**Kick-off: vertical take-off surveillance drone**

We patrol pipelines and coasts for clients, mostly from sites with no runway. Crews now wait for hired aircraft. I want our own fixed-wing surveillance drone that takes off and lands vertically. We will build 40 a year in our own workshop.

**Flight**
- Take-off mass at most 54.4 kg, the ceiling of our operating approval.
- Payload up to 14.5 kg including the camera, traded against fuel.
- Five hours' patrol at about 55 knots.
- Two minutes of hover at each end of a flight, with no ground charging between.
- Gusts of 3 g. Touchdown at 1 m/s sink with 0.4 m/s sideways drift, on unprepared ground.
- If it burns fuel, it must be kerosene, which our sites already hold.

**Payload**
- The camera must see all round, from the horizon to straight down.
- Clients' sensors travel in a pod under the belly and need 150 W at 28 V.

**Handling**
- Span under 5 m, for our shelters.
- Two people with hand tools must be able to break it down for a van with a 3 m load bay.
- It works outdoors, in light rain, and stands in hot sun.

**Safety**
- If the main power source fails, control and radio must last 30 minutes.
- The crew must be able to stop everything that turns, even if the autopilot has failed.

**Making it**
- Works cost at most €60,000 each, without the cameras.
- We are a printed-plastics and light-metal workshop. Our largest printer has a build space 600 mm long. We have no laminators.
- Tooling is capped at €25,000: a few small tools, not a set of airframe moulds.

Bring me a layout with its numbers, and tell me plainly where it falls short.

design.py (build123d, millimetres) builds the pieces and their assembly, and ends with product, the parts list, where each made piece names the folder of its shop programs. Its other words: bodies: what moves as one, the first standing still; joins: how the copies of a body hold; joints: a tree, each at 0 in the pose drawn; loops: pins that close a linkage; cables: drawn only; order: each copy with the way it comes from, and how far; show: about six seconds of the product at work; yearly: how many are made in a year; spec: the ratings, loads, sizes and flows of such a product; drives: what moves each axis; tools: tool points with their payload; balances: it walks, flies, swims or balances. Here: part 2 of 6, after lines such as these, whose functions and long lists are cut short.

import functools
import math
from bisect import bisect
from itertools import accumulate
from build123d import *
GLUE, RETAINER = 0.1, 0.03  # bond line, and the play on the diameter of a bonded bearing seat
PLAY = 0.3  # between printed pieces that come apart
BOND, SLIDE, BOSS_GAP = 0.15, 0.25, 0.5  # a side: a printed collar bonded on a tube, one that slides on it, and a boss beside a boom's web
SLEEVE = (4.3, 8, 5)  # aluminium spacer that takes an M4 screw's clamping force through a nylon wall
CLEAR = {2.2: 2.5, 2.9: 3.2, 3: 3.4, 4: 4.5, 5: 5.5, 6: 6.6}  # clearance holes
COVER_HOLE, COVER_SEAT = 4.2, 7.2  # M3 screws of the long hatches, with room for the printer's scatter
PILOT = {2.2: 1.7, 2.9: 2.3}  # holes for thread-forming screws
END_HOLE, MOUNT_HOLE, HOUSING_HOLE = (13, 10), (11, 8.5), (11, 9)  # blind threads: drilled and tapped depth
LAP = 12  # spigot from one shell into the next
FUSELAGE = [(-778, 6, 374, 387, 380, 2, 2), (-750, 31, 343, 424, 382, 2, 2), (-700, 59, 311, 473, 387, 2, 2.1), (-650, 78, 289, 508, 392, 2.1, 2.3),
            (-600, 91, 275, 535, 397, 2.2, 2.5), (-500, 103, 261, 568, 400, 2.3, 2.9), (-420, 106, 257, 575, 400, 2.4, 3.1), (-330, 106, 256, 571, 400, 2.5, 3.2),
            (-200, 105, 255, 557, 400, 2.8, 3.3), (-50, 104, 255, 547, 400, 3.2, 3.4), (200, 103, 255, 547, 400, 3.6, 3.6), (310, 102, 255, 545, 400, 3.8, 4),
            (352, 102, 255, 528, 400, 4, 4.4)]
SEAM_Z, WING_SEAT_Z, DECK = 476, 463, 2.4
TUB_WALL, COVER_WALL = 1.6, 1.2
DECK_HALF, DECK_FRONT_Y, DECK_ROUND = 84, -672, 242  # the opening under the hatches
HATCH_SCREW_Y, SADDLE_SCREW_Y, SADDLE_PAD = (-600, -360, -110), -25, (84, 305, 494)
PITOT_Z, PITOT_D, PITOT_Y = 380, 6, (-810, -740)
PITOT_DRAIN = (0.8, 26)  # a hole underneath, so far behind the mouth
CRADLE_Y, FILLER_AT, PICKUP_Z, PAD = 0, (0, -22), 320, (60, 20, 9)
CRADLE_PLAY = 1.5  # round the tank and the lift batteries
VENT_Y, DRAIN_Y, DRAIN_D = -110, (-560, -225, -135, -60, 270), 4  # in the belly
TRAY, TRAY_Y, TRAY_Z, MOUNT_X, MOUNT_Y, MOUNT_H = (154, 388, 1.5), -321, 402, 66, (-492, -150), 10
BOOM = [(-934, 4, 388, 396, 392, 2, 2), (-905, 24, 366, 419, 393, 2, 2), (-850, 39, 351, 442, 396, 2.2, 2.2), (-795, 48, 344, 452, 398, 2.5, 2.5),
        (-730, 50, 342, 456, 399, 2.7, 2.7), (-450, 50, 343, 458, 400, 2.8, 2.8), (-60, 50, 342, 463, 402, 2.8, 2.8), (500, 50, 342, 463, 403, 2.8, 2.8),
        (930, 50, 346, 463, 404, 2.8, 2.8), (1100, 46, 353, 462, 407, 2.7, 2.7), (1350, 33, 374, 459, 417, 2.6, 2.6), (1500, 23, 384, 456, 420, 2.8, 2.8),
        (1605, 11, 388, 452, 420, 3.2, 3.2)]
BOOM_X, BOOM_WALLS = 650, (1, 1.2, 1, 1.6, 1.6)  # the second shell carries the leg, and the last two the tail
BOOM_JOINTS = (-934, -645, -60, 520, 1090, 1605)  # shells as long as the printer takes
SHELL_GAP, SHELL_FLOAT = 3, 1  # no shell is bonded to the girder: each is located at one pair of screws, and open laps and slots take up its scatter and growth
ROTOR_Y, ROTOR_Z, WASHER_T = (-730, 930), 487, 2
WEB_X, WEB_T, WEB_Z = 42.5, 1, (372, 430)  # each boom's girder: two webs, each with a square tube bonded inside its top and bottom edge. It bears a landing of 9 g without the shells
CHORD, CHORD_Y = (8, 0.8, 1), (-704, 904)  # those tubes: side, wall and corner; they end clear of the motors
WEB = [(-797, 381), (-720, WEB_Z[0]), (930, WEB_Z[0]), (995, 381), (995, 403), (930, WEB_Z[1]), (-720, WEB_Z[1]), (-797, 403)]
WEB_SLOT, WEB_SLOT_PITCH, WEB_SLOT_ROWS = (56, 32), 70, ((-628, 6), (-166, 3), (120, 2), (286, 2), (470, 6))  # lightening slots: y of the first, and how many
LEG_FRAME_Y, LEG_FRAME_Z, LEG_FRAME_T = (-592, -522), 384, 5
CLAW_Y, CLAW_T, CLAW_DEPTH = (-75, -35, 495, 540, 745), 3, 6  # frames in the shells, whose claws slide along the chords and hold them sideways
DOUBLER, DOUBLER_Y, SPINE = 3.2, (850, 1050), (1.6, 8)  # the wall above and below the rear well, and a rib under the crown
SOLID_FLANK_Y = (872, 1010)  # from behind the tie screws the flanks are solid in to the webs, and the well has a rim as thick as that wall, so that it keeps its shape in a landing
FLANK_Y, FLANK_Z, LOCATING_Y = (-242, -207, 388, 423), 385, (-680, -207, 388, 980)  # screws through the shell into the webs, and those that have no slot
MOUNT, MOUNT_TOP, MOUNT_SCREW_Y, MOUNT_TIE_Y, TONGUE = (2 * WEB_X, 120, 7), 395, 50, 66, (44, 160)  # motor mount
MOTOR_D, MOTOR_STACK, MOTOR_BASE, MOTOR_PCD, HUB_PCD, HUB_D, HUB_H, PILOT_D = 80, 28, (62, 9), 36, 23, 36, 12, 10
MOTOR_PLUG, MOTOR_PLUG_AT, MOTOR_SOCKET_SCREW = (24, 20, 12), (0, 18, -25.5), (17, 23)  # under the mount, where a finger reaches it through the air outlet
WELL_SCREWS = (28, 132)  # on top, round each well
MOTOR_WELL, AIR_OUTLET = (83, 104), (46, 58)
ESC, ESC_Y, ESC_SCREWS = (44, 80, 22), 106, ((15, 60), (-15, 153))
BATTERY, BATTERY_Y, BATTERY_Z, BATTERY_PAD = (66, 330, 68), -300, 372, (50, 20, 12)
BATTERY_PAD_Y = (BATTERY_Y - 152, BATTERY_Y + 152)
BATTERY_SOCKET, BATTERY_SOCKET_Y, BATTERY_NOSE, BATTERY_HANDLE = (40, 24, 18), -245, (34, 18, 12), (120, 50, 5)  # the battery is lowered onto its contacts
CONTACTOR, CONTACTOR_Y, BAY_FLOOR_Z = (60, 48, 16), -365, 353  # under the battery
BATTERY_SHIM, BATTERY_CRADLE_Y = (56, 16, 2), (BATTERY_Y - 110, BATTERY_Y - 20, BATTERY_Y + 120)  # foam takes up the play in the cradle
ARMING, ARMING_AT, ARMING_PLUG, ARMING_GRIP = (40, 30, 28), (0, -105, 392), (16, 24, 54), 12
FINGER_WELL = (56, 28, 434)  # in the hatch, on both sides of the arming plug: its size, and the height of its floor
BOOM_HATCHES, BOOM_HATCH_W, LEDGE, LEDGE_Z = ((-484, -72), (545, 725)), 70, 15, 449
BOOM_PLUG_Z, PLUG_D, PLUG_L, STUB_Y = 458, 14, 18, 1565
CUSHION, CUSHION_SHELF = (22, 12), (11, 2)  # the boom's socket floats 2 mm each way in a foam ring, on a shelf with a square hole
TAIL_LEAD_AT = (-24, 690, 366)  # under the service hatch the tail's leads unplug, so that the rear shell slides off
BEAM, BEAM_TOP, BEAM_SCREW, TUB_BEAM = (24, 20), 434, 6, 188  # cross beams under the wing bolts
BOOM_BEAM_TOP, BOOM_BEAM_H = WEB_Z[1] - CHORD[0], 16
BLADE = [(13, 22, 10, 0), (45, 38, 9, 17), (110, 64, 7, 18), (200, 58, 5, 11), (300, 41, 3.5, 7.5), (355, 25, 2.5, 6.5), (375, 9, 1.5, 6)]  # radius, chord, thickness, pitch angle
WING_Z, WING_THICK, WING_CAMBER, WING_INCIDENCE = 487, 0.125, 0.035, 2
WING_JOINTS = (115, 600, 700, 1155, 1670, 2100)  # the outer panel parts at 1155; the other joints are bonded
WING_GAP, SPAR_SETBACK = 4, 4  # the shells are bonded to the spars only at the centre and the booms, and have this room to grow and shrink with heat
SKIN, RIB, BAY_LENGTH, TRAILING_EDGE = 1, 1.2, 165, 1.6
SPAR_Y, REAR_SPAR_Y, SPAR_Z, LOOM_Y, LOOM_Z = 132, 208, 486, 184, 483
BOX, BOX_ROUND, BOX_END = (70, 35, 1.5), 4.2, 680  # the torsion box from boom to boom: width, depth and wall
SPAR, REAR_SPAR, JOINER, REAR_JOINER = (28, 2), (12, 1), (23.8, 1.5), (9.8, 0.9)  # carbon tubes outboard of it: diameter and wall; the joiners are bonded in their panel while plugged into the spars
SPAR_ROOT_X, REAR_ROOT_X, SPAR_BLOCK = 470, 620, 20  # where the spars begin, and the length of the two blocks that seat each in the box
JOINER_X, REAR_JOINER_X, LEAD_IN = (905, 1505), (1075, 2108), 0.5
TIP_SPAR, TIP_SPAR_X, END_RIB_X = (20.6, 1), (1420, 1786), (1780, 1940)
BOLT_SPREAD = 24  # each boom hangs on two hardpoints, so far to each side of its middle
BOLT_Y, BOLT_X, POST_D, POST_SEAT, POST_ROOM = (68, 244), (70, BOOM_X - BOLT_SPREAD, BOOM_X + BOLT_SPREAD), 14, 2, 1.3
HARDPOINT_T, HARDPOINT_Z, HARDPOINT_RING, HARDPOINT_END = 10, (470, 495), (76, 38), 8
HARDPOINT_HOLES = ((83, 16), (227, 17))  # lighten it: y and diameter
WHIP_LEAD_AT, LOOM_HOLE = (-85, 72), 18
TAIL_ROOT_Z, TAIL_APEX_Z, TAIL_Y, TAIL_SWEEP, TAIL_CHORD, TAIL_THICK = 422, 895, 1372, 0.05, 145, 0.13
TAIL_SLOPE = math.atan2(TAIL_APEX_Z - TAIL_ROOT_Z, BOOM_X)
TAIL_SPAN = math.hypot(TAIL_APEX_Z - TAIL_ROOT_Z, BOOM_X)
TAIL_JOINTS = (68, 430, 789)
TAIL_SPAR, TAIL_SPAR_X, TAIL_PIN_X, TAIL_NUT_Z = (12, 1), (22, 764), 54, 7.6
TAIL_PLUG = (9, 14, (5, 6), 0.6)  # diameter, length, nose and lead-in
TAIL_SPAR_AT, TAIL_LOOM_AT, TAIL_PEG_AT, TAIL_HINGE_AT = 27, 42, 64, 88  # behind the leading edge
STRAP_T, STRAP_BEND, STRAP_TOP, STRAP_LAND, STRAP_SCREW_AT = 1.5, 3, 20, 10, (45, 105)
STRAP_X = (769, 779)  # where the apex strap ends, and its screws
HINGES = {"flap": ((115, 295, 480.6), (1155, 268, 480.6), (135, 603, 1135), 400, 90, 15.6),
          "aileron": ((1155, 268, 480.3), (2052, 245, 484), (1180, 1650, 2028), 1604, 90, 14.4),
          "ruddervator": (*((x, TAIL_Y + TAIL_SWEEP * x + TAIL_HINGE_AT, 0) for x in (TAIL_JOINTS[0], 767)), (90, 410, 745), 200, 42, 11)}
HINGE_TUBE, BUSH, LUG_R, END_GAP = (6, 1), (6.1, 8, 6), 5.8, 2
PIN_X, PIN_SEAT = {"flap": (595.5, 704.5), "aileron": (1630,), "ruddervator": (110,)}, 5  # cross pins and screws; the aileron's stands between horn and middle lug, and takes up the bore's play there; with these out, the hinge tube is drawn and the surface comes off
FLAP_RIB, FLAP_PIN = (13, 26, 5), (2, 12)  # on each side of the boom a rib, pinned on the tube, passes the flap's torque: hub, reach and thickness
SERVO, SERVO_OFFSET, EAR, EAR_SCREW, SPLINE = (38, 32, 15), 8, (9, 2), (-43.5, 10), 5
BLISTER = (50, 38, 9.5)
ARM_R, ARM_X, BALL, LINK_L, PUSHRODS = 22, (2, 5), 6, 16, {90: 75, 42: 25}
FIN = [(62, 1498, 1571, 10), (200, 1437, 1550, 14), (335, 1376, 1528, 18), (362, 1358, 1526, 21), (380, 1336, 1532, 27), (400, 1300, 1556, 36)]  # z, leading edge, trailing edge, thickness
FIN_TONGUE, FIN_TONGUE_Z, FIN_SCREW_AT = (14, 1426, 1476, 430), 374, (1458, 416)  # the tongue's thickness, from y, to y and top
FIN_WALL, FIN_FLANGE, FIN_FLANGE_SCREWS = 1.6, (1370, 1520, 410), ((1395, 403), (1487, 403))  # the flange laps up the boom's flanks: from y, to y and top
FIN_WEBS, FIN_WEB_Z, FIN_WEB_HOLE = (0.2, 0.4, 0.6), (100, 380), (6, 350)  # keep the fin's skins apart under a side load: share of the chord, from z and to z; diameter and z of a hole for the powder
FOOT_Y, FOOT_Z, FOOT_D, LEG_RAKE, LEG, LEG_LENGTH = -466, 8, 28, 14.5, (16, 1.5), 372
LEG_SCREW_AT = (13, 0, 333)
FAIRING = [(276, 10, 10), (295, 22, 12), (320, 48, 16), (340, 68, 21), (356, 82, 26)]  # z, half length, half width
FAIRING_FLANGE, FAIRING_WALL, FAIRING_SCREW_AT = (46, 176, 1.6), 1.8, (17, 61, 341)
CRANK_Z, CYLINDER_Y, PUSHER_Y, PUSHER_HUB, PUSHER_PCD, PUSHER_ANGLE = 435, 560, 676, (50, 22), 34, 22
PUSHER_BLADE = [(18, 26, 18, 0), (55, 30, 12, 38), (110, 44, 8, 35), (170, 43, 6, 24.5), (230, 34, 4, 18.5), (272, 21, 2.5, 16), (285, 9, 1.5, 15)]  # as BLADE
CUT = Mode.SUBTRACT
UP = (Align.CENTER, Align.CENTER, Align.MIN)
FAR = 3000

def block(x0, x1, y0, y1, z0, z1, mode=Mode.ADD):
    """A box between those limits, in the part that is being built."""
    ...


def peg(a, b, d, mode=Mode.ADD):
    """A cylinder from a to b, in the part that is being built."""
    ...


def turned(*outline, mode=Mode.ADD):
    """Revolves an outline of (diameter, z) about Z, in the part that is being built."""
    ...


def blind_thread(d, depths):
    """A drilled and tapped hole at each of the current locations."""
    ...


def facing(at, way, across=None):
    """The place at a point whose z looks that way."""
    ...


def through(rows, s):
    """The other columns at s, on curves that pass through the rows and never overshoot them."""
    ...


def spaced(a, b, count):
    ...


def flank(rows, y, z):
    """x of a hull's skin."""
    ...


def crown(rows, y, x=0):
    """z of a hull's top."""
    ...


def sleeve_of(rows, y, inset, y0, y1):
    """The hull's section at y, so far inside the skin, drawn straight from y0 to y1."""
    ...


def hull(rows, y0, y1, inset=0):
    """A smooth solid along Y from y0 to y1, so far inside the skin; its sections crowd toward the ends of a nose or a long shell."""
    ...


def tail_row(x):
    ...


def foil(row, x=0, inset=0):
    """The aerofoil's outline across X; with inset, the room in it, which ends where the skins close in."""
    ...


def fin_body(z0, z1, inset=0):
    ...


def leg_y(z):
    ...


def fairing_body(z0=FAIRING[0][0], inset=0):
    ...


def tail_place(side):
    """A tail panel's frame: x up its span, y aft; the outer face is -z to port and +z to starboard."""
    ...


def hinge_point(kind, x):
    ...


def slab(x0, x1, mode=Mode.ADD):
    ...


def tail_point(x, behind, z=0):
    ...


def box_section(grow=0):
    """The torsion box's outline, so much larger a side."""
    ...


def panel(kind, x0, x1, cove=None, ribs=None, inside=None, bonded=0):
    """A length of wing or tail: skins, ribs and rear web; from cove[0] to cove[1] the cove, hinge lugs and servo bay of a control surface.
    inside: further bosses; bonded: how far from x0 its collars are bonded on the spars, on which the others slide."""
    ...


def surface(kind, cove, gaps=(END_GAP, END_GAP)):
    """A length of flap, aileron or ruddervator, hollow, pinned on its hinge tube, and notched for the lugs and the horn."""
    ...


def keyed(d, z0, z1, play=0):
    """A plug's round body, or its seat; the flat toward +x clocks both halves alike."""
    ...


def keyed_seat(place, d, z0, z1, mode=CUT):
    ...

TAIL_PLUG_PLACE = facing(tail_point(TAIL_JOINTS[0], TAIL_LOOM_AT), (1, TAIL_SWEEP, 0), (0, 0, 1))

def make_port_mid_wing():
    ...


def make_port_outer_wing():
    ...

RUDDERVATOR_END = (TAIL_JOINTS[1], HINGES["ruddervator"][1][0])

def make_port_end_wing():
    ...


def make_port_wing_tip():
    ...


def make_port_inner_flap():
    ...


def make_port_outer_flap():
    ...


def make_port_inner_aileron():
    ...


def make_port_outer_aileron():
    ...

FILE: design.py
@functools.cache
def make_port_lower_tail():
    root, (plug_d, plug_l, *_) = TAIL_JOINTS[0], TAIL_PLUG
    with BuildPart() as boss:
        block(root, root + 12, tail_point(root, TAIL_SPAR_AT + 8).Y, tail_point(root, TAIL_PEG_AT + 6).Y, -FAR, FAR)
    with BuildPart() as tail:
        add(panel("ruddervator", *TAIL_JOINTS[:2], cove=TAIL_JOINTS[:2], inside=boss.part, bonded=2 * LAP))
        peg(tail_point(root - 10, TAIL_PEG_AT), tail_point(root + 6, TAIL_PEG_AT), 6)  # sets the incidence
        keyed_seat(TAIL_PLUG_PLACE, plug_d, -1, plug_l)
    return tail.part


@functools.cache
def make_port_upper_tail():
    start, end = STRAP_X[0], TAIL_JOINTS[2]
    with BuildPart() as bosses:
        slab(start, end)
    with BuildPart() as tail:
        add(panel("ruddervator", *TAIL_JOINTS[1:], cove=RUDDERVATOR_END, ribs=spaced(TAIL_JOINTS[1] + RIB / 2, start - 12, 3), inside=bosses.part))
        block(start, end, tail_row(end)[0] + 5, tail_row(start)[1] - 3, 0, -STRAP_LAND)  # land for the apex strap
        for behind in STRAP_SCREW_AT:
            peg(tail_point(STRAP_X[1], behind, -STRAP_LAND - 1), tail_point(STRAP_X[1], behind, 8 - STRAP_LAND), 4, CUT)
        peg(tail_point(start - 1, TAIL_LOOM_AT, 2), tail_point(end + 1, TAIL_LOOM_AT, 2), 4, CUT)  # way for the antenna's lead
    return tail.part


@functools.cache
def make_port_lower_ruddervator():
    return surface("ruddervator", TAIL_JOINTS[:2], (END_GAP, 0))


@functools.cache
def make_port_upper_ruddervator():
    return surface("ruddervator", RUDDERVATOR_END, (0, END_GAP))


def make_starboard_mid_wing():
    return mirror(make_port_mid_wing(), Plane.YZ)


def make_starboard_outer_wing():
    return mirror(make_port_outer_wing(), Plane.YZ)


def make_starboard_end_wing():
    return mirror(make_port_end_wing(), Plane.YZ)


def make_starboard_wing_tip():
    return mirror(make_port_wing_tip(), Plane.YZ)


def make_starboard_inner_flap():
    return mirror(make_port_inner_flap(), Plane.YZ)


def make_starboard_outer_flap():
    return mirror(make_port_outer_flap(), Plane.YZ)


def make_starboard_inner_aileron():
    return mirror(make_port_inner_aileron(), Plane.YZ)


def make_starboard_outer_aileron():
    return mirror(make_port_outer_aileron(), Plane.YZ)


def make_starboard_lower_tail():
    return mirror(make_port_lower_tail(), Plane.XY)


def make_starboard_upper_tail():
    return mirror(make_port_upper_tail(), Plane.XY)


def make_starboard_lower_ruddervator():
    return mirror(make_port_lower_ruddervator(), Plane.XY)


def make_starboard_upper_ruddervator():
    return mirror(make_port_upper_ruddervator(), Plane.XY)


def tube(size, length, lead_in=LEAD_IN):
    """A sawn tube along Z, chamfered outside at both ends."""
    with BuildPart(mode=Mode.PRIVATE) as part:
        with BuildSketch():
            Circle(size[0] / 2)
            Circle(size[0] / 2 - size[1], mode=CUT)
        extrude(amount=length)
        if lead_in:
            chamfer(part.edges().filter_by(GeomType.CIRCLE).sort_by(SortBy.RADIUS)[2:], lead_in)
    return part.part


def hinge_tube_ends(kind):
    return [hinge_point(kind, end[0] + way * 3) for end, way in zip(HINGES[kind][:2], (1, -1))]


TAIL_PIN_AT = round((TAIL_PIN_X - TAIL_SPAR_X[0]) * math.hypot(1, TAIL_SWEEP), 2)
SPAR_END = WING_JOINTS[3] - SPAR_SETBACK
TUBES = {"Main spar": (SPAR, SPAR_END - SPAR_ROOT_X), "Rear spar": (REAR_SPAR, SPAR_END - REAR_ROOT_X), "Wing joiner": (JOINER, JOINER_X[1] - JOINER_X[0]),
         "Tip spar": (TIP_SPAR, TIP_SPAR_X[1] - TIP_SPAR_X[0]), "Outer spar": (REAR_JOINER, REAR_JOINER_X[1] - REAR_JOINER_X[0]), "Tail spar": (TAIL_SPAR, TAIL_SPAR_X[1] - TAIL_SPAR_X[0]), "Leg": (LEG, LEG_LENGTH),
         "Pitot tube": ((PITOT_D, 1), PITOT_Y[1] - PITOT_Y[0]),
         **{f"{kind.capitalize()} tube": (HINGE_TUBE, round(math.dist(*hinge_tube_ends(kind)))) for kind in HINGES}}


def make_torsion_box():
    """Holds the two booms against each other in pitch, and carries the wing's bending between them."""
    with BuildPart() as box:
        with BuildSketch():
            add(box_section())
            add(box_section(-BOX[2]), mode=CUT)
        extrude(amount=2 * BOX_END)
    return box.part


def make_spar_block():
    """Two of these are bonded on a main spar, and with it into the box."""
    with BuildPart() as spar_block:
        with BuildSketch():
            add(box_section(-BOX[2] - BOND))
            Circle(SPAR[0] / 2 + BOND, mode=CUT)
            with GridLocations(49, 0, 2, 1):
                RectangleRounded(11, 21, 4, mode=CUT)
        extrude(amount=SPAR_BLOCK)
    return spar_block.part


def make_main_spar():
    return tube(*TUBES["Main spar"])


def make_rear_spar():
    return tube(*TUBES["Rear spar"])


def make_wing_joiner():
    """Bonded in the outer panel; it slides into the main spar."""
    return tube(*TUBES["Wing joiner"])


def make_tip_spar():
    return tube(*TUBES["Tip spar"])


def make_outer_spar():
    return tube(*TUBES["Outer spar"])


def pin_stations(kind):
    return [round(math.dist(hinge_tube_ends(kind)[0], hinge_point(kind, x)), 2) for x in PIN_X[kind]]


def hinge_tube(kind):
    d = HINGE_TUBE[0]
    with BuildPart(mode=Mode.PRIVATE) as part:
        add(tube(*TUBES[f"{kind.capitalize()} tube"]))
        for z in pin_stations(kind):
            peg((-d, 0, z), (d, 0, z), FLAP_PIN[0] if kind == "flap" else PILOT[2.2], CUT)
    return part.part


def make_flap_tube():
    return hinge_tube("flap")


def make_aileron_tube():
    return hinge_tube("aileron")


def make_ruddervator_tube():
    return hinge_tube("ruddervator")


def make_leg():
    with BuildPart() as leg:
        add(tube(*TUBES["Leg"], 0))
        peg((0, 0, LEG_SCREW_AT[2]), LEG_SCREW_AT, PILOT[2.9], CUT)
    return leg.part


def make_pitot_tube():
    with BuildPart() as pitot:
        add(tube(*TUBES["Pitot tube"], 0))
        peg((0, 0, PITOT_DRAIN[1]), (PITOT_D, 0, PITOT_DRAIN[1]), PITOT_DRAIN[0], CUT)
    return pitot.part


def make_tail_spar():
    with BuildPart() as spar:
        add(tube(*TUBES["Tail spar"]))
        peg((-TAIL_SPAR[0], 0, TAIL_PIN_AT), (TAIL_SPAR[0], 0, TAIL_PIN_AT), CLEAR[3], CUT)
    return spar.part


def make_hardpoint():
    """A rib that takes two wing bolts; it is bonded on the torsion box while these bolts hold it on a jig. Its x is the aircraft's y, its y the height."""
    (low, high), (front, back), (wide, deep) = HARDPOINT_Z, BOLT_Y, HARDPOINT_RING
    ring_low, ring_high, left, right = SPAR_Z - deep / 2, SPAR_Z + deep / 2, SPAR_Y - wide / 2, SPAR_Y + wide / 2
    with BuildPart() as hardpoint:
        with BuildSketch() as outline:
            Polygon((front - HARDPOINT_END, low), (left - 6, low), (left + 4, ring_low), (right - 4, ring_low), (right + 6, low), (back + HARDPOINT_END, low),
                    (back + HARDPOINT_END, high), (right + 16, high), (right - 4, ring_high), (left + 4, ring_high), (left - 12, high), (front - HARDPOINT_END, high), align=None)
            fillet(outline.vertices(), 5)
            with Locations((SPAR_Y, SPAR_Z)):
                add(box_section(BOND), mode=CUT)
            for y, z, d in ((REAR_SPAR_Y, SPAR_Z, REAR_SPAR[0] + 2 * BOND), (LOOM_Y, LOOM_Z, LOOM_HOLE), *((y, (low + high) / 2, d) for y, d in HARDPOINT_HOLES)):
                with Locations((y, z)):
                    Circle(d / 2, mode=CUT)
        extrude(amount=HARDPOINT_T)
        with Locations([facing((y, high, HARDPOINT_T / 2), (0, 1, 0)) for y in BOLT_Y]):
            Hole(CLEAR[6] / 2, high - low)
    return hardpoint.part


POST_L = {name: HARDPOINT_Z[0] - top + POST_SEAT for name, top in (("Wing post", BEAM_TOP), ("Boom post", BOOM_BEAM_TOP))}


def post(length):
    with BuildPart(mode=Mode.PRIVATE) as part:
        Cylinder(POST_D / 2, length, align=UP)
        chamfer(part.edges().filter_by(GeomType.CIRCLE), 0.5)
        Cylinder(CLEAR[6] / 2, length, align=UP, mode=CUT)
    return part.part


def make_wing_post():
    return post(POST_L["Wing post"])


def make_boom_post():
    return post(POST_L["Boom post"])


def cross_beam(length, high, bolt_x, window_x, window):
    """A beam with a thread and a post's seat at each side, and two screws in each end; its top lies on z = 0."""
    with BuildPart(mode=Mode.PRIVATE) as beam:
        with BuildSketch():
            RectangleRounded(length, BEAM[0], 1)
            with Locations([(x, 0) for x in window_x]):
                RectangleRounded(window, 17, 4.5, mode=CUT)
        extrude(amount=-high)
        with GridLocations(2 * bolt_x, 0, 2, 1):
            CounterBoreHole(3, (POST_D + GLUE) / 2, POST_SEAT, high)
        with Locations([facing((side * length / 2, y, -high / 2), (side, 0, 0)) for side in (1, -1) for y in (-BEAM_SCREW, BEAM_SCREW)]):
            blind_thread(4, END_HOLE)
    return beam.part


def make_boom_beam():
    return cross_beam(2 * WEB_X, BOOM_BEAM_H, BOLT_SPREAD, [0], 30)


def make_fuselage_beam():
    return cross_beam(TUB_BEAM, BEAM[1], BOLT_X[0], [-31, 31], 58)


def make_horn():
    """Threaded on the hinge tube, and bonded in the surface's slot. Its x points forward, its y out of the surface."""
    with BuildPart() as horn:
        with BuildSketch():
            Polygon((5.8, 0), (3.6, ARM_R), (-3.6, ARM_R), (-9, 7), (-ARM_R, 3), (-ARM_R, -2), (0, -2), align=None)
            Circle(5.8)
            Circle((HINGE_TUBE[0] + PLAY) / 2, mode=CUT)
            with Locations((0, ARM_R)):
                Circle(3.6)
                Circle(1.5, mode=CUT)  # tapped M3
        extrude(amount=(ARM_X[1] - ARM_X[0]) / 2, both=True)
    return horn.part


def make_servo_cover():
    long, wide, high = BLISTER
    with BuildPart() as cover:
        with BuildSketch(Plane.YZ.offset(1)) as section:
            with Locations((0, -EAR[1] / 2)):
                Rectangle(wide, high + EAR[1] / 2, align=(Align.CENTER, Align.MIN))
            fillet(section.vertices().group_by(Axis.Y)[-1], 5)
        extrude(amount=-long - 1)
        block(-long, -SERVO[0] - 2, -wide, wide, 2.5, high, CUT)  # the screws' seat
        block(-SERVO[0] - 0.2, 1, -SERVO[1] / 2 - 0.2, SERVO[1] / 2 + 0.2, -EAR[1], SERVO[2] / 2 + 0.2, CUT)
        block(-SERVO[0] - EAR[0] - 0.5, 0, -SERVO[1] / 2 - 0.2, SERVO[1] / 2 + 0.2, -EAR[1], EAR[1] / 2, CUT)
        with Locations([(EAR_SCREW[0], y, 2.5) for y in (-EAR_SCREW[1], EAR_SCREW[1])]):
            Hole(CLEAR[2.9] / 2, 3)
    return cover.part


STRAP_Z = TAIL_APEX_Z + STRAP_LAND / math.cos(TAIL_SLOPE) - STRAP_TOP / 2 * math.tan(TAIL_SLOPE)  # underside of the strap's flat top
STRAP_Y, STRAP_W = tail_row(STRAP_X[1])[0] + TAIL_CHORD / 2, TAIL_CHORD - 6


def strap_leg(x):
    """From the corner of the strap's top down its leg to that station of the tail."""
    return TAIL_SPAN - x + STRAP_LAND * math.tan(TAIL_SLOPE) - STRAP_TOP / 2 / math.cos(TAIL_SLOPE)


def make_apex_strap():
    down = Vector(math.cos(TAIL_SLOPE), -math.sin(TAIL_SLOPE))
    end = Vector(STRAP_TOP / 2, 0) + down * strap_leg(STRAP_X[0])
    with BuildPart() as strap:
        with BuildSketch(Plane.XZ):
            with BuildLine():
                FilletPolyline((-end.X, end.Y), (-STRAP_TOP / 2, 0), (STRAP_TOP / 2, 0), end, radius=STRAP_BEND)
                offset(amount=STRAP_T, side=Side.LEFT)
            make_face()
        extrude(amount=STRAP_W / 2, both=True)
        for side in (1, -1):
            at = Vector(STRAP_TOP / 2, 0) + down * strap_leg(STRAP_X[1])
            with Locations([facing((side * at.X, behind - TAIL_CHORD / 2, at.Y), (-side * down.Y, 0, down.X)) for behind in STRAP_SCREW_AT]):
                Cylinder(CLEAR[3] / 2, 3 * STRAP_T, mode=CUT)
        with Locations((0, STRAP_W / 4, 0)):
            Cylinder(CLEAR[4] / 2, 3 * STRAP_T, mode=CUT)
    return strap.part


# ---------------------------------------------------------------- Booms, drawn about their own middle plane

MOUNT_SCREW_Z = MOUNT_TOP - MOUNT[2] / 2
TIE_SCREWS = [(y + way * MOUNT_TIE_Y, MOUNT_SCREW_Z) for y, way in zip(ROTOR_Y, (1, -1))]  # hold each mount in the webs before the shell goes over it
WEB_SCREWS = [*((y + d, BOOM_BEAM_TOP - BOOM_BEAM_H / 2) for y in BOLT_Y for d in (-BEAM_SCREW, BEAM_SCREW)), *TIE_SCREWS]
FLANK_SCREWS = [*((y + d, MOUNT_SCREW_Z) for y in ROTOR_Y for d in (-MOUNT_SCREW_Y, MOUNT_SCREW_Y)), *((y, FLANK_Z) for y in FLANK_Y)]
BAY_UNITS = {name: Pos(0, y, BAY_FLOOR_Z) * Rot(0, 0, 90) for name, y in (("Battery socket", BATTERY_SOCKET_Y), ("Contactor", CONTACTOR_Y))}
BAY_SCREWS = [at * Pos(side * (size[0] / 2 + 5), 0, 0) for at, size in zip(BAY_UNITS.values(), (BATTERY_SOCKET, CONTACTOR)) for side in (1, -1)]
LEG_PLACE = facing((0, FOOT_Y, FOOT_Z), (0, leg_y(FOOT_Z + 1) - FOOT_Y, 1), (1, 0, 0))
CHORD_X = WEB_X - CHORD[0]  # the chords' inner faces
FAIRING_SCREWS = [(i * FAIRING_SCREW_AT[0], round(leg_y(FAIRING[3][0])) + j * FAIRING_SCREW_AT[1], FAIRING_SCREW_AT[2]) for i in (1, -1) for j in (1, -1)]
FIN_SCREWS = [facing((side * round(flank(BOOM, y, z) + FIN_WALL + 1, 1), y, z), (side, 0, 0)) for side in (1, -1) for y, z in FIN_FLANGE_SCREWS]
TAIL_LEAD_PLACE = facing(TAIL_LEAD_AT, (0, -1, 0), (0, 0, 1))


def hatch_screws(hatch):
    return [(0, y, LEDGE_Z + 6) for y in (hatch[0] + LEDGE / 2 + 1, hatch[1] - LEDGE / 2 - 1)]


def well_screws(y):
    """On top of the boom, ahead of and behind the well at y."""
    spots = [(i * WELL_SCREWS[0] / 2, y + j * WELL_SCREWS[1] / 2) for i in (1, -1) for j in (1, -1)]
    return [(x, at, round(crown(BOOM, at, x) - 0.5, 1)) for x, at in spots]


def claw_frame(y, thick):
    """An arch above the girder and one below it; each hooks round two chords."""
    low, high = WEB_Z
    with BuildPart(mode=Mode.PRIVATE) as frame:
        block(-60, 60, y - thick / 2, y + thick / 2, 300, 500)
        with BuildPart(mode=CUT):
            add(sleeve_of(BOOM, y, CLAW_DEPTH + 1, y - thick, y + thick))
            block(2.5 - CHORD_X, CHORD_X - 2.5, -FAR, FAR, 0, FAR, Mode.INTERSECT)
            block(-FAR, FAR, -FAR, FAR, low + CLAW_DEPTH, high - CLAW_DEPTH)  # the screws' heads pass here
            for side in (1, -1):
                block(side * (CHORD_X - SLIDE), side * (WEB_X + WEB_T + SLIDE), -FAR, FAR, low - SLIDE, high + SLIDE)
    return frame.part


def spine(y0, y1):
    """A rib under the crown, which a landing on the fins squeezes."""
    thick, deep = SPINE
    with BuildPart(mode=Mode.PRIVATE) as part:
        with BuildSketch(Plane.YZ):
            Polygon((y0, FAR), *((y, crown(BOOM, y) - BOOM_WALLS[-1] - deep) for y in (y0, y1)), (y1, FAR), align=None)
        extrude(amount=thick / 2, both=True)
    return part.part


def sleeve_slots(spots, d, x):
    """From x outward in both flanks, a round or slotted shape of that width about each screw."""
    for side in (1, -1):
        with BuildPart(mode=Mode.PRIVATE) as shapes:
            with BuildSketch(Plane.YZ.offset(side * x)):
                for y, z in spots:
                    with Locations((y, z)):
                        if y in LOCATING_Y:
                            Circle(d / 2)
                        else:
                            SlotCenterToCenter(2 * SHELL_FLOAT, d)
            extrude(amount=side * 20)
        add(shapes.part)


def boom_shell(k, laps=(False, False), inside=None, holes=None):
    """Length k of the boom, with spigots at those ends, its frames, bosses for the sleeves in its flanks, and its motor well or hatchway."""
    wall, (gap, play) = BOOM_WALLS[k], (0, GLUE) if k == 4 else (SHELL_GAP, PLAY)  # only the tail cone's lap is bonded
    y0, y1 = BOOM_JOINTS[k] + gap * laps[0], BOOM_JOINTS[k + 1] - gap * laps[1]
    inset = BOOM_WALLS[k - 1 if laps[0] else k + 1] + play
    screws = [(y, z) for y, z in FLANK_SCREWS if y0 < y < y1]
    wells = [y for y in ROTOR_Y if y0 < y < y1]
    hatches = [h for h in BOOM_HATCHES if y0 < h[0] < y1]
    front = y0 + 9 if k == 0 else y0 + 5 if laps[0] else y0 - 1
    back = y1 - wall if y1 == BOOM_JOINTS[-1] else y1 - 5 if laps[1] else y1 + 1
    spigots = [span for span, lap in zip(((y0, y0 - gap - LAP, y0 + 3), (y1, y1 - 3, y1 + gap + LAP)), laps) if lap]
    with BuildPart(mode=Mode.PRIVATE) as shell:
        add(hull(BOOM, y0, y1))
        for y, a, b in spigots:
            add(sleeve_of(BOOM, y, inset, a, b))
        with BuildPart(mode=CUT):
            add(hull(BOOM, front, back, wall))
            with BuildPart(mode=CUT):
                if screws:
                    sleeve_slots(screws, SLEEVE[1] + 5, WEB_X + WEB_T + BOSS_GAP)
                for x, y, z in (at for well in wells for at in well_screws(well)):
                    peg((x, y, z - 8), (x, y, z + 3), 7)
                for a, b in hatches:  # a ledge at each end
                    block(-BOOM_HATCH_W / 2 - 2, BOOM_HATCH_W / 2 + 2, a - 3, a + LEDGE, LEDGE_Z - 7, FAR)
                    block(-BOOM_HATCH_W / 2 - 2, BOOM_HATCH_W / 2 + 2, b - LEDGE, b + 3, LEDGE_Z - 7, FAR)
                for y in (y for y in CLAW_Y if y0 < y < y1):
                    add(claw_frame(y, CLAW_T))
                if inside:
                    add(inside)
        for y, a, b in spigots:
            add(sleeve_of(BOOM, y, inset + 1.4, a - 3, b + 3), mode=CUT)
            if k == 0:  # the girder's corners pass
                block(-WEB_X - WEB_T - SLIDE, WEB_X + WEB_T + SLIDE, a - 3, b + 3, WEB_Z[0] - SLIDE, WEB_Z[1] + SLIDE, CUT)
        with BuildPart(mode=CUT):
            if screws:
                sleeve_slots(screws, SLEEVE[1] + GLUE, WEB_X)
            for y in wells:
                for x, at, z in well_screws(y):
                    peg((x, at, z - 9), (x, at, z), PILOT[2.9])
                    peg((x, at, z), (x, at, z + 5), 6)
                with BuildSketch(Plane.XY.offset(MOUNT_TOP + 20)), Locations((0, y)):
                    SlotOverall(*MOTOR_WELL[::-1], rotation=90)
                extrude(amount=80)
                with BuildSketch(Plane.XY.offset(MOUNT_TOP - 20)), Locations((0, y)):
                    Ellipse(AIR_OUTLET[0] / 2, AIR_OUTLET[1] / 2)
                extrude(amount=-60)
            for a, b in hatches:
                with BuildSketch(Plane.XY.offset(LEDGE_Z)), Locations((0, (a + b) / 2)):
                    RectangleRounded(BOOM_HATCH_W, b - a, 6)
                extrude(amount=30)
                block(-BOOM_HATCH_W / 2, BOOM_HATCH_W / 2, a + LEDGE + 0.5, b - LEDGE - 0.5, LEDGE_Z - 10, LEDGE_Z + 1)
                for x, y, _ in hatch_screws((a, b)):
                    peg((x, y, LEDGE_Z - 8), (x, y, LEDGE_Z + 1), 4)
            if holes:
                add(holes)
    return shell.part


def make_boom_nose():
    """Once the front motor is out, four screws and their sleeves free the nose, and two more the mount with its controller."""
    return boom_shell(0, (False, True))


def make_battery_bay():
    (_, long, _), (_, y, z) = BATTERY, ARMING_AT
    front, back, half = BATTERY_Y - long / 2 - CRADLE_PLAY, BATTERY_Y + long / 2 + CRADLE_PLAY, CHORD_X - 2.5
    shelf_end = y + ARMING[1] / 2 + 2
    floor_screws = [at.position for at in BAY_SCREWS]
    with BuildPart() as inside:
        for at in LEG_FRAME_Y:  # two frames and a keel lead the leg's load into the chords
            add(claw_frame(at, LEG_FRAME_T))
            block(-half - 1, half + 1, at - LEG_FRAME_T / 2, at + LEG_FRAME_T / 2, 0, WEB_Z[0] + CLAW_DEPTH)
        block(-3, 3, *LEG_FRAME_Y, 0, LEG_FRAME_Z)
        for at in BATTERY_CRADLE_Y:
            block(-60, 60, at - 1.5, at + 1.5, 0, BATTERY_Z)
        for at, way, end in ((front, -1, front - 30), (back, 1, shelf_end)):  # end stops between cheeks
            block(-half, half, at, at + 3 * way, 0, z)
            for side in (1, -1):
                block(side * (half - 2), side * half, at, end, 0, z)
        block(-half, half, back, shelf_end, z - 3, z)  # shelf of the arming socket
        for side in (1, -1):
            peg((side * (ARMING[0] / 2 + 5), y, z - 8), (side * (ARMING[0] / 2 + 5), y, z), 7)
        with BuildPart(mode=CUT):
            block(-28, 28, front - 5, back + 5, 354, 368)  # way for the cables
            block(-18, 18, y - 8, y + 8, z - 9, z + 1)
            for side in (1, -1):
                block(side * (CHORD_X - SLIDE), side * FAR, front, back, WEB_Z[0] - 1, FAR)
                block(side * 11, side * 17, -FAR, FAR, 0, 355)  # lets rain run out
        with Locations(LEG_PLACE):
            peg((0, 0, LEG_LENGTH - 45), (0, 0, LEG_LENGTH + 3), LEG[0] + 8)
        for at in floor_screws:
            peg(at - (0, 0, 20), at, 9)
        for at in map(Vector, FAIRING_SCREWS):
            peg(at, at + (0, 0, 11), 7)
    with BuildPart() as holes:
        for at in floor_screws:
            peg(at - (0, 0, 7.5), at + (0, 0, 1), PILOT[2.9])
        for at in map(Vector, FAIRING_SCREWS):
            peg(at, at + (0, 0, 12), PILOT[2.9])
        peg((0, y, 0), (0, y, BAY_FLOOR_Z), DRAIN_D)
        with Locations(LEG_PLACE):
            peg((0, 0, LEG_LENGTH - 50), (0, 0, LEG_LENGTH), LEG[0] + PLAY)
        for side in (1, -1):
            peg((side * (ARMING[0] / 2 + 5), y, z - 9), (side * (ARMING[0] / 2 + 5), y, z + 1), PILOT[2.9])
    return boom_shell(1, (False, True), inside.part, holes.part)


def make_boom_saddle():
    shelf, (way, thick) = BOOM_PLUG_Z - PLUG_L, CUSHION_SHELF
    with BuildPart() as inside:
        peg((0, LOOM_Y, shelf - thick), (0, LOOM_Y, WING_Z), CUSHION[0] + 3)
    with BuildPart() as holes:
        peg((0, LOOM_Y, shelf), (0, LOOM_Y, WING_Z), CUSHION[0] + 2 * GLUE)
        block(-way / 2, way / 2, LOOM_Y - way / 2, LOOM_Y + way / 2, shelf - 2 * thick, shelf + 1)
        with BuildSketch(Plane.XY.offset(BEAM_TOP)), Locations([(side * BOLT_SPREAD, y) for y in BOLT_Y for side in (1, -1)]):
            SlotCenterToCenter(SHELL_GAP, POST_D + 2 * POST_ROOM, rotation=90)
        extrude(amount=WING_Z - BEAM_TOP)
    return boom_shell(2, inside=inside.part, holes=holes.part)

def make_socket_cushion():
    """Glued round the boom's socket and into the saddle, while the wing's plug is in it."""
    with BuildPart() as cushion:
        Cylinder(CUSHION[0] / 2, CUSHION[1], align=UP)
        add(keyed(PLUG_D, 0, CUSHION[1]), mode=CUT)
    return cushion.part


def make_boom_rear():
    """With the tail unplugged and the rear motor out, four screws and their sleeves free it; it slides off astern with the tail cone, and bares the mount and its controller."""
    (front, back), (low, high), face, (x, y, z) = DOUBLER_Y, WEB_Z, WEB_X + WEB_T + BOSS_GAP, TAIL_LEAD_AT
    with BuildPart() as inside:
        block(-FAR, FAR, front, back, 0, FAR)
        add(hull(BOOM, front - 1, back + 1, DOUBLER), mode=CUT)
        block(-face, face, -FAR, FAR, low - BOSS_GAP, high + BOSS_GAP, CUT)
        block(-FAR, FAR, -FAR, FAR, low + 2, high - 2, CUT)
        for side in (1, -1):
            block(side * face, side * FAR, *SOLID_FLANK_Y, 0, FAR)
        with BuildSketch(Plane.XY.offset(high + BOSS_GAP)), Locations((0, ROTOR_Y[1])):
            SlotOverall(*(size + 2 * DOUBLER for size in MOTOR_WELL[::-1]), rotation=90)
        extrude(amount=WING_Z - high)
        add(spine(BOOM_HATCHES[1][1], ROTOR_Y[1]))
        add(spine(ROTOR_Y[1], BOOM_JOINTS[4] - LAP - 3))
        block(x - PLUG_D / 2 - 1.5, x + PLUG_D / 2 + 1.5, y + 3, y + 13, 0, z + PLUG_D / 2 + 0.5)  # holds the tail's socket
        keyed_seat(TAIL_LEAD_PLACE, PLUG_D, -PLUG_L, 0)
    return boom_shell(3, (True, False), inside.part)


def tail_stub():
    """The root of the tail, which flares into the boom; in the panel's frame."""
    sections = []
    for x, flare in ((16, 9), (34, 4), (52, 1), (TAIL_JOINTS[0], 0)):
        front, back, thick, *rest = tail_row(x)
        sections.append(foil((front - 2 * flare, back + flare, thick + 1.2 * flare, *rest), x))
    return Solid.make_loft(sections)


STUB_Z = round(crown(BOOM, STUB_Y))


@functools.cache
def make_port_tail_cone():
    (thick, front, back, top), (screw_y, screw_z), root = FIN_TONGUE, FIN_SCREW_AT, TAIL_JOINTS[0]
    panel_place = Pos(-BOOM_X, 0, 0) * tail_place(1)
    with BuildPart() as inside:
        block(-thick / 2 - 3, thick / 2 + 3, front - 3, back + 3, 0, top + 3)
        for y in (front - 3, back):  # a bulkhead at each end of the fin's socket
            block(-FAR, FAR, y, y + 3, 0, FAR)
        for side in (1, -1):
            peg((side * 16, front - 4, 410), (side * 16, back + 4, 410), 6, CUT)
        peg((0, screw_y, screw_z), (60, screw_y, screw_z), 13)
        with Locations(FIN_SCREWS):
            peg((0, 0, -8), (0, 0, 0), 7)
        add(spine(BOOM_JOINTS[4] + 8, TAIL_Y - 30))
        peg((0, STUB_Y, STUB_Z - 10), (0, STUB_Y, WING_Z), 10)
    with BuildPart() as nut_pocket:
        with BuildSketch(Plane(tail_point(TAIL_PIN_X, TAIL_SPAR_AT, TAIL_NUT_Z))):
            RegularPolygon(2.75 + GLUE, 6, major_radius=False)
        extrude(amount=6)
    with BuildPart() as cone:
        add(boom_shell(4, (True, False), inside.part, Solid.make_cylinder(2.5, 20, Plane((0, STUB_Y, STUB_Z - 11)))))
        add(tail_stub().moved(panel_place))
        peg((0, STUB_Y, STUB_Z - 3), (0, STUB_Y, STUB_Z + 1), 9)
        with BuildPart(mode=CUT):
            peg((0, STUB_Y, STUB_Z - 11), (0, STUB_Y, STUB_Z + 2), 5)
            block(-thick / 2 - PLAY, thick / 2, front - PLAY, back + PLAY, 0, top + PLAY)
            peg((0, screw_y, screw_z), (60, screw_y, screw_z), CLEAR[4])
            peg((thick / 2 + 6, screw_y, screw_z), (60, screw_y, screw_z), 8.4)
            with Locations(FIN_SCREWS):
                peg((0, 0, -8.5), (0, 0, 0), PILOT[2.9])
            keyed_seat(panel_place * TAIL_PLUG_PLACE, TAIL_PLUG[0], -TAIL_PLUG[1], 2, Mode.ADD)
            with Locations(panel_place):
                peg(tail_point(TAIL_SPAR_X[0] - 1, TAIL_SPAR_AT), tail_point(root + 2, TAIL_SPAR_AT), TAIL_SPAR[0] + 2 * GLUE)
                add(Solid.make_cone(TAIL_SPAR[0] / 2, TAIL_SPAR[0] / 2 + 1.2, 2.4, Plane(tail_point(root - 1.6, TAIL_SPAR_AT), z_dir=(1, TAIL_SWEEP, 0))))
                add(nut_pocket.part)
                peg(tail_point(root - 11, TAIL_PEG_AT), tail_point(root + 2, TAIL_PEG_AT), 6 + PLAY)
                peg(tail_point(10, TAIL_LOOM_AT), tail_point(root - TAIL_PLUG[1] + 1, TAIL_LOOM_AT), 6)
                peg(tail_point(TAIL_PIN_X, TAIL_SPAR_AT, -15), tail_point(TAIL_PIN_X, TAIL_SPAR_AT, 15), CLEAR[3])
                peg(tail_point(TAIL_PIN_X, TAIL_SPAR_AT, -20), tail_point(TAIL_PIN_X, TAIL_SPAR_AT, -STRAP_LAND + 1), 6.4)
    return cone.part


def make_starboard_tail_cone():
    return mirror(make_port_tail_cone(), Plane.YZ)


def boom_hatch(hatch):
    a, b = hatch
    with BuildPart(mode=Mode.PRIVATE) as lid:
        add(hull(BOOM, a - 5, b + 5))
        with BuildPart(mode=Mode.INTERSECT):
            with BuildSketch(Plane.XY.offset(LEDGE_Z)), Locations((0, (a + b) / 2)):
                RectangleRounded(BOOM_HATCH_W - 2 * PLAY, b - a - 2 * PLAY, 6)
            extrude(amount=30)
        with BuildPart(mode=CUT):
            add(hull(BOOM, a + LEDGE, b - LEDGE, COVER_WALL))
            with BuildPart(mode=Mode.INTERSECT):
                block(-BOOM_HATCH_W / 2 + 6, BOOM_HATCH_W / 2 - 6, a, b, 0, FAR)
                for y in BATTERY_PAD_Y:  # lands for the battery's pads
                    block(-FAR, FAR, y - 2, y + 2, 0, FAR, CUT)
        with Locations([Pos(at) for at in hatch_screws(hatch)]):
            Cylinder(COVER_HOLE / 2, 40, mode=CUT)
            Cylinder(COVER_SEAT / 2, 15, align=UP, mode=CUT)
    return lid.part


def make_battery_hatch():
    """Ribbed, since it holds the battery down; the arming plug stands in a well that takes a finger and a thumb, clear of the rotor."""
    (a, b), (wide, long, floor), rib_x, top = BOOM_HATCHES[0], FINGER_WELL, BOOM_HATCH_W / 2 - 5.5, BATTERY_Z + BATTERY[2]
    with BuildPart() as lid:
        add(boom_hatch((a, b)))
        for side in (1, -1):
            block(side * rib_x, side * (rib_x + 2.5), a + LEDGE + 2, b - LEDGE - 2, top + 2, LEDGE_Z + 0.5)
        for y in BATTERY_PAD_Y:  # squeezes the pad by a third
            block(-rib_x, rib_x, y - 2, y + 2, top + BATTERY_PAD[2] * 2 / 3, LEDGE_Z + 0.5)
        with BuildPart():
            with BuildSketch(Plane.XY.offset(floor - COVER_WALL)), Locations(ARMING_AT[:2]):
                RectangleRounded(wide + 2 * COVER_WALL, long + 2 * COVER_WALL, 10 + COVER_WALL)
            extrude(amount=40)
            add(hull(BOOM, a, b, COVER_WALL / 2), mode=Mode.INTERSECT)
        with BuildSketch(Plane.XY.offset(floor)), Locations(ARMING_AT[:2]):
            RectangleRounded(wide, long, 10)
        extrude(amount=40, mode=CUT)
        with BuildSketch(Plane.XY.offset(floor)), Locations(ARMING_AT[:2]):
            RectangleRounded(*(size + 2 * CRADLE_PLAY for size in ARMING_PLUG[:2]), 4 + CRADLE_PLAY)
        extrude(amount=-2 * COVER_WALL, mode=CUT)
    return lid.part


def make_service_hatch():
    return boom_hatch(BOOM_HATCHES[1])


def make_boom_web():
    """Its x is the aircraft's y, its y the height."""
    with BuildPart() as web:
        with BuildSketch() as outline:
            Polygon(*WEB, align=None)
            fillet([v for v in outline.vertices() if v.X in (WEB[0][0], WEB[3][0])], 3)
            with Locations([(y + k * WEB_SLOT_PITCH, sum(WEB_Z) / 2) for y, count in WEB_SLOT_ROWS for k in range(count)]):
                SlotOverall(*WEB_SLOT, mode=CUT)
            with Locations(FLANK_SCREWS[:4] + WEB_SCREWS):
                Circle(CLEAR[4] / 2, mode=CUT)
            with Locations(FLANK_SCREWS[4:]):
                Circle(2.7, mode=CUT)  # for M4 clinch nuts
        extrude(amount=WEB_T)
    return web.part


def make_boom_chord():
    """Bonded to its web with epoxy, clamped flat on the bench, where both edges of the bead are seen."""
    side, wall, corner = CHORD
    with BuildPart() as chord:
        with BuildSketch():
            RectangleRounded(side, side, corner)
            RectangleRounded(side - 2 * wall, side - 2 * wall, corner - wall, mode=CUT)
        extrude(amount=CHORD_Y[1] - CHORD_Y[0])
    return chord.part


MOTOR_SOCKET_SCREWS = [(side * MOTOR_SOCKET_SCREW[0], MOTOR_SOCKET_SCREW[1]) for side in (1, -1)]


def make_motor_mount():
    """Lies between the webs with its top on z = 0; its tongue, toward +y, carries and cools the controller."""
    wide, long, thick = MOUNT
    with BuildPart() as mount:
        with BuildSketch() as outline:
            with Locations((0, -long / 2)):
                Rectangle(wide, long / 2 + MOUNT_TIE_Y + 8, align=(Align.CENTER, Align.MIN))
            Rectangle(*TONGUE, align=(Align.CENTER, Align.MIN))
            fillet(outline.vertices(), 5)
            Circle(10, mode=CUT)
            with GridLocations(59, 0, 2, 1):
                RectangleRounded(16, 80, 5, mode=CUT)
            with GridLocations(0, 78, 1, 2):
                RectangleRounded(24, 32, 5, mode=CUT)
            with Locations((0, ESC_Y)):
                RectangleRounded(32, 80, 5, mode=CUT)
        extrude(amount=-thick)
        with PolarLocations(MOTOR_PCD / 2, 4, 45):
            Hole(CLEAR[4] / 2, thick)
        with Locations(*ESC_SCREWS, *MOTOR_SOCKET_SCREWS):
            Hole(1.5, thick)
        with Locations([facing((side * wide / 2, y, -thick / 2), (side, 0, 0)) for side in (1, -1) for y in (-MOUNT_SCREW_Y, MOUNT_SCREW_Y, MOUNT_TIE_Y)]):
            blind_thread(4, MOUNT_HOLE)
    return mount.part


def prop_washer(d, pcd, screw):
    with BuildPart(mode=Mode.PRIVATE) as washer:
        with BuildSketch():
            Circle(d / 2)
            Circle(PILOT_D / 2 + 0.25, mode=CUT)
            with PolarLocations(pcd / 2, 4, 45):
                Circle(CLEAR[screw] / 2, mode=CUT)
        extrude(amount=WASHER_T)
    return washer.part


def make_rotor_washer():
    return prop_washer(HUB_D, HUB_PCD, 4)


def make_pusher_washer():
    return prop_washer(PUSHER_HUB[0], PUSHER_PCD, 5)


def fin_webs():
    (hole, hole_z), rows = FIN_WEB_HOLE, [(z, *through(FIN, z)) for z in FIN_WEB_Z]
    with BuildPart(mode=Mode.PRIVATE) as webs:
        with BuildSketch(Plane.YZ):
            for part in FIN_WEBS:
                low, high = ((front + part * (back - front), z) for z, front, back, _ in rows)
                Polygon(*((y + side * FIN_WALL / 2, z) for (y, z), side in ((low, -1), (low, 1), (high, 1), (high, -1))), align=None)
        extrude(amount=FIN[-1][3] / 2, both=True)
        peg((0, FIN[-1][1], hole_z), (0, FIN[-1][2], hole_z), hole, CUT)
    return webs.part


def make_fin():
    (thick, front, back, top), (screw_y, screw_z), (start, end, edge) = FIN_TONGUE, FIN_SCREW_AT, FIN_FLANGE
    with BuildPart() as fin:
        add(fin_body(FIN[0][0], FIN[-1][0]))
        with BuildPart():  # the flange
            with BuildSketch(Plane.YZ), Locations(((start + end) / 2, edge)):
                RectangleRounded(end - start, 80, 12, align=(Align.CENTER, Align.MAX))
            extrude(amount=40, both=True)
            add(hull(BOOM, start - 20, end + 20, -PLAY - FIN_WALL), mode=Mode.INTERSECT)
        with Locations(FIN_SCREWS):
            peg((0, 0, -3), (0, 0, 0), 7)
        add(hull(BOOM, FIN[-1][1] - 20, FIN[-1][2] + 20, -PLAY), mode=CUT)
        block(-thick / 2, thick / 2, front, back, FIN_TONGUE_Z, top)
        with BuildPart(mode=CUT):
            add(fin_body(FIN[0][0] + 22, FIN_TONGUE_Z - 3, FIN_WALL))  # solid below, where it stands on the ground
            add(fin_webs(), mode=CUT)
        with BuildPart(mode=CUT):
            with Locations(FIN_SCREWS):
                peg((0, 0, -4), (0, 0, 1), CLEAR[2.9])
            peg((-thick, screw_y, screw_z), (thick, screw_y, screw_z), 5)
            peg((0, front + 12, FIN[2][0]), (0, front + 12, top + 1), 5)  # lets the powder out
    return fin.part


def make_leg_fairing():
    """Hollow ahead of and behind the leg, with a flange that lies on the boom's belly."""
    (wide, long, thick), belly = FAIRING_FLANGE, FAIRING[3][0]
    with BuildPart() as fairing:
        add(fairing_body())
        with BuildPart():
            with BuildSketch(Plane.XY.offset(belly - 5)), Locations((0, leg_y(belly))):
                SlotOverall(long, wide, rotation=90)
            extrude(amount=20)
            add(hull(BOOM, BOOM_JOINTS[1] - 30, BATTERY_Y + 10, -GLUE - thick), mode=Mode.INTERSECT)
        with BuildPart(mode=CUT):
            add(fairing_body(FAIRING[1][0] + 10, FAIRING_WALL))
            with Locations(LEG_PLACE):
                block(-FAR, FAR, -LEG[0] / 2 - 4, LEG[0] / 2 + 4, 0, FAR, CUT)
        for at in map(Vector, FAIRING_SCREWS):
            peg(at, at + (0, 0, 4), 7)
            peg(at, at + (0, 0, 5), CLEAR[2.9], CUT)
        add(hull(BOOM, BOOM_JOINTS[1] - 20, BATTERY_Y, -GLUE), mode=CUT)
        with Locations(LEG_PLACE):
            peg((0, 0, 0), (0, 0, LEG_LENGTH + 20), LEG[0] + PLAY, CUT)
            peg((0, 0, LEG_SCREW_AT[2]), LEG_SCREW_AT, CLEAR[2.9], CUT)
            peg(LEG_SCREW_AT, (40, 0, LEG_SCREW_AT[2]), 6.4, CUT)
    return fairing.part


FOOT = [(0, -6.5), (14, -6.5), (FOOT_D, -3), (FOOT_D, 0), (12.9, 0), (12.9, 15), (11.9, 16), (0, 16)]  # diameter, z


def make_foot():
    with BuildPart() as foot:
        turned(*FOOT)
    return foot.part


def propeller(rows, hub, pcd, screw):
    """Two blades that turn clockwise seen from +z, which is the way they pull."""
    d, high = hub
    rs = [rows[0][0] + (rows[-1][0] - rows[0][0]) * math.sin(t) for t in spaced(0, 1.4, 12)]
    sections = []
    for r in rs[:-1] + [rows[-1][0]]:
        chord, thick, angle = through(rows, r)
        sections.append(foil((-0.4 * chord, 0.6 * chord, thick, high / 2, 0.03, angle), r))
    with BuildPart(mode=Mode.PRIVATE) as prop:
        Cylinder(d / 2, high, align=UP)
        with PolarLocations(0, 2):
            add(Solid.make_loft(sections))
        with BuildPart(mode=CUT):
            Cylinder(PILOT_D / 2 + 0.025, 3 * high)
            with PolarLocations(pcd / 2, 4, 45):
                Cylinder(CLEAR[screw] / 2, 3 * high)
    return prop.part


@functools.cache
def make_clockwise_rotor():
    return propeller(BLADE, (HUB_D, HUB_H), HUB_PCD, 4)


def make_anticlockwise_rotor():
    return mirror(make_clockwise_rotor(), Plane.XZ)


def make_pusher_propeller():
    return propeller(PUSHER_BLADE, PUSHER_HUB, PUSHER_PCD, 5)


def make_lift_motor_stator():
    """Base, bearing tube and 24 wound teeth of a 72 x 28 outrunner."""
    (d, high), top = MOTOR_BASE, 15 + MOTOR_STACK
    with BuildPart() as stator:
        turned((12.1, 0), (d, 0), (d, high), (28, high), (28, 12), (68, 12), (68, 15), (72, 15), (72, top), (68, top), (68, top + 3), (12.1, top + 3))
        with Locations((0, 0, 12)), PolarLocations(31, 24):
            Box(14, 1.5, top, align=UP, mode=CUT)
        with PolarLocations(MOTOR_PCD / 2, 4, 45):
            Cylinder(2, high, align=UP, mode=CUT)
    return stator.part


def make_lift_motor_bell():
    """Magnet bell, shaft and rotor flange."""
    top, high = ROTOR_Z - MOUNT_TOP, MOTOR_STACK + 24
    with BuildPart() as bell:
        turned((0, 1), (12, 1), (12, high - 5.7), (20, high - 5.7), (20, high - 4), (72.8, high - 4), (72.8, 10), (MOTOR_D, 10), (MOTOR_D, high - 2), (MOTOR_D - 4, high), (24, high), (16, high + 6),
               (16, top - 11), (22, top - 8), (HUB_D - 2, top - 8), (HUB_D - 2, top), (PILOT_D, top), (PILOT_D, top + HUB_H - 1), (0, top + HUB_H - 1))
        with Locations((0, 0, high - 2)), PolarLocations(25, 6):
            Cylinder(8, 4, mode=CUT)
        with Locations((0, 0, top)), PolarLocations(HUB_PCD / 2, 4, 45):
            Hole(2, 11)
    return bell.part


def make_motor_controller():
    wide, long, high = ESC
    with BuildPart() as controller:
        with Locations((0, ESC_Y)):
            Box(wide, long, high, align=UP)
            with Locations((0, 0, high)), GridLocations(5, 0, 8, 1):
                Box(2.5, long, 10, mode=CUT)  # cooling fins
        with BuildSketch():
            for x, y in ESC_SCREWS:
                with Locations((x, y)):
                    RectangleRounded(10, 16, 3)
                    Circle(CLEAR[3] / 2, mode=CUT)
        extrude(amount=2)
    return controller.part


def make_motor_socket():
    """Hangs under the mount on two ears; its mouth looks along -y."""
    (wide, long, high), (_, y, z) = MOTOR_PLUG, MOTOR_PLUG_AT
    with BuildPart() as socket:
        block(-wide / 2, wide / 2, y, y + long, z - high / 2, -MOUNT[2])
        with BuildSketch(Plane.XY.offset(-MOUNT[2])):
            with Locations((0, MOTOR_SOCKET_SCREW[1])):
                SlotCenterToCenter(2 * MOTOR_SOCKET_SCREW[0], 8)
            with Locations(MOTOR_SOCKET_SCREWS):
                Circle(CLEAR[3] / 2, mode=CUT)
        extrude(amount=-2)
        extrude(motor_plug_nose(), amount=10, mode=CUT)
    return socket.part


def motor_plug_nose():
    """Keyed by two cut corners."""
    wide, _, high = MOTOR_PLUG
    with BuildSketch(Plane(MOTOR_PLUG_AT, x_dir=(1, 0, 0), z_dir=(0, 1, 0)), mode=Mode.PRIVATE) as nose:
        Rectangle(wide - 3, high - 3)
        chamfer(nose.vertices().group_by(Axis.Y)[0], 2.5)
    return nose.sketch


def make_motor_plug():
    (wide, long, high), (_, y, z) = MOTOR_PLUG, MOTOR_PLUG_AT
    with BuildPart() as plug:
        block(-wide / 2, wide / 2, y - long, y, z - high / 2, z + high / 2)
        extrude(motor_plug_nose(), amount=9)
    return plug.part


def cased(size, radius=4, tapped=None):
    """A bought unit in its case, standing on z = 0, with four M3 threads underneath at that pitch."""
    with BuildPart(mode=Mode.PRIVATE) as case:
        Box(*size, align=UP)
        fillet(case.edges().filter_by(Axis.Z), radius)
        chamfer(case.edges().group_by(Axis.Z)[-1], 1)
        if tapped:
            with GridLocations(*tapped, 2, 2):
                Cylinder(1.5, 8, align=UP, mode=CUT)
    return case.part


def eared(size):
    """A bought unit with a screw ear on each side."""
    with BuildPart(mode=Mode.PRIVATE) as unit:
        add(cased(size))
        with BuildSketch():
            SlotOverall(size[0] + 20, 10)
            with GridLocations(size[0] + 10, 0, 2, 1):
                Circle(CLEAR[2.9] / 2, mode=CUT)
        extrude(amount=3)
    return unit.part


def make_lift_battery():
    """Its contacts lie in a recess underneath, and its handle folds into its top."""
    (nose_long, nose_wide, nose_high), (long, wide, deep) = BATTERY_NOSE, BATTERY_HANDLE
    with BuildPart() as battery:
        add(cased(BATTERY))
        with BuildSketch(), Locations((0, BATTERY_SOCKET_Y - BATTERY_Y)):
            RectangleRounded(nose_wide + 2 * PLAY, nose_long + 2 * PLAY, 4)
        extrude(amount=nose_high, mode=CUT)
        with BuildSketch(Plane.XY.offset(BATTERY[2])):
            RectangleRounded(wide, long, 8)
            with Locations((-wide / 2, 0)):
                Rectangle(wide - 12, long - 6, align=(Align.MIN, Align.CENTER), mode=CUT)
                Rectangle(wide - 20, long - 22, align=(Align.MIN, Align.CENTER))
        extrude(amount=-deep, mode=CUT)
    return battery.part


def make_battery_socket():
    with BuildPart() as socket:
        add(eared(BATTERY_SOCKET))
        with Locations((0, 0, BATTERY_SOCKET[2])):
            add(cased(BATTERY_NOSE))
    return socket.part


def make_contactor():
    return eared(CONTACTOR)


def make_arming_socket():
    with BuildPart() as socket:
        add(eared(ARMING))
        with BuildSketch(Plane.XY.offset(ARMING[2])):
            RectangleRounded(*ARMING_PLUG[:2], 4)
        extrude(amount=-ARMING_GRIP, mode=CUT)
        Cylinder(1.5, ARMING[2], align=UP, mode=CUT)  # lets rain through to the bay's drain
    return socket.part


def make_arming_plug():
    """Hollowed on both sides for a finger and a thumb."""
    wide, long, high = ARMING_PLUG
    with BuildPart() as plug:
        add(cased(ARMING_PLUG))
        for side in (1, -1):
            peg((side * (wide / 2 + 7), -long, high - 13), (side * (wide / 2 + 7), long, high - 13), 22, CUT)
    return plug.part


def pad(size):
    with BuildPart(mode=Mode.PRIVATE) as part:
        with BuildSketch():
            RectangleRounded(*size[:2], 2)
        extrude(amount=size[2])
    return part.part


def make_battery_pad():
    return pad(BATTERY_PAD)


def make_battery_shim():
    return pad(BATTERY_SHIM)


def make_tank_pad():
    return pad(PAD)


# ---------------------------------------------------------------- Fuselage

def deck_screws(ys):
    return [(side * round(flank(FUSELAGE, y, SEAM_Z) - 8), y, SEAM_Z) for y in ys for side in (1, -1)]


def tub_fittings(y0, y1):
    """Bosses under the deck's inserts and ledges for the tray, between y0 and y1."""
    with BuildPart(mode=Mode.PRIVATE) as inside:
        block(-FAR, FAR, -FAR, FAR, SEAM_Z - DECK, FAR)
        for x, y, z in deck_screws([y for y in (*HATCH_SCREW_Y, SADDLE_SCREW_Y) if y0 < y < y1]):
            block(x - math.copysign(5, x), math.copysign(120, x), y - 5, y + 5, z - 9, z)
        for y in (y for y in MOUNT_Y if y0 < y < y1):
            for side in (1, -1):
                block(side * (MOUNT_X - 7), side * 120, y - 7, y + 7, TRAY_Z - MOUNT_H - 7, TRAY_Z - MOUNT_H)
                block(side * (MOUNT_X + 5), side * 120, y - 1, y + 1, TRAY_Z - MOUNT_H - 25, TRAY_Z - MOUNT_H)
    return inside.part


def deck_opening(z, grow=0):
    with BuildSketch(Plane.XY.offset(z), mode=Mode.PRIVATE) as opening, Locations((0, DECK_FRONT_Y + DECK_ROUND)):
        Ellipse(DECK_HALF + grow, DECK_ROUND + grow)
        Rectangle(2 * (DECK_HALF + grow), 2 * DECK_ROUND, align=(Align.CENTER, Align.MIN))
    return opening.sketch
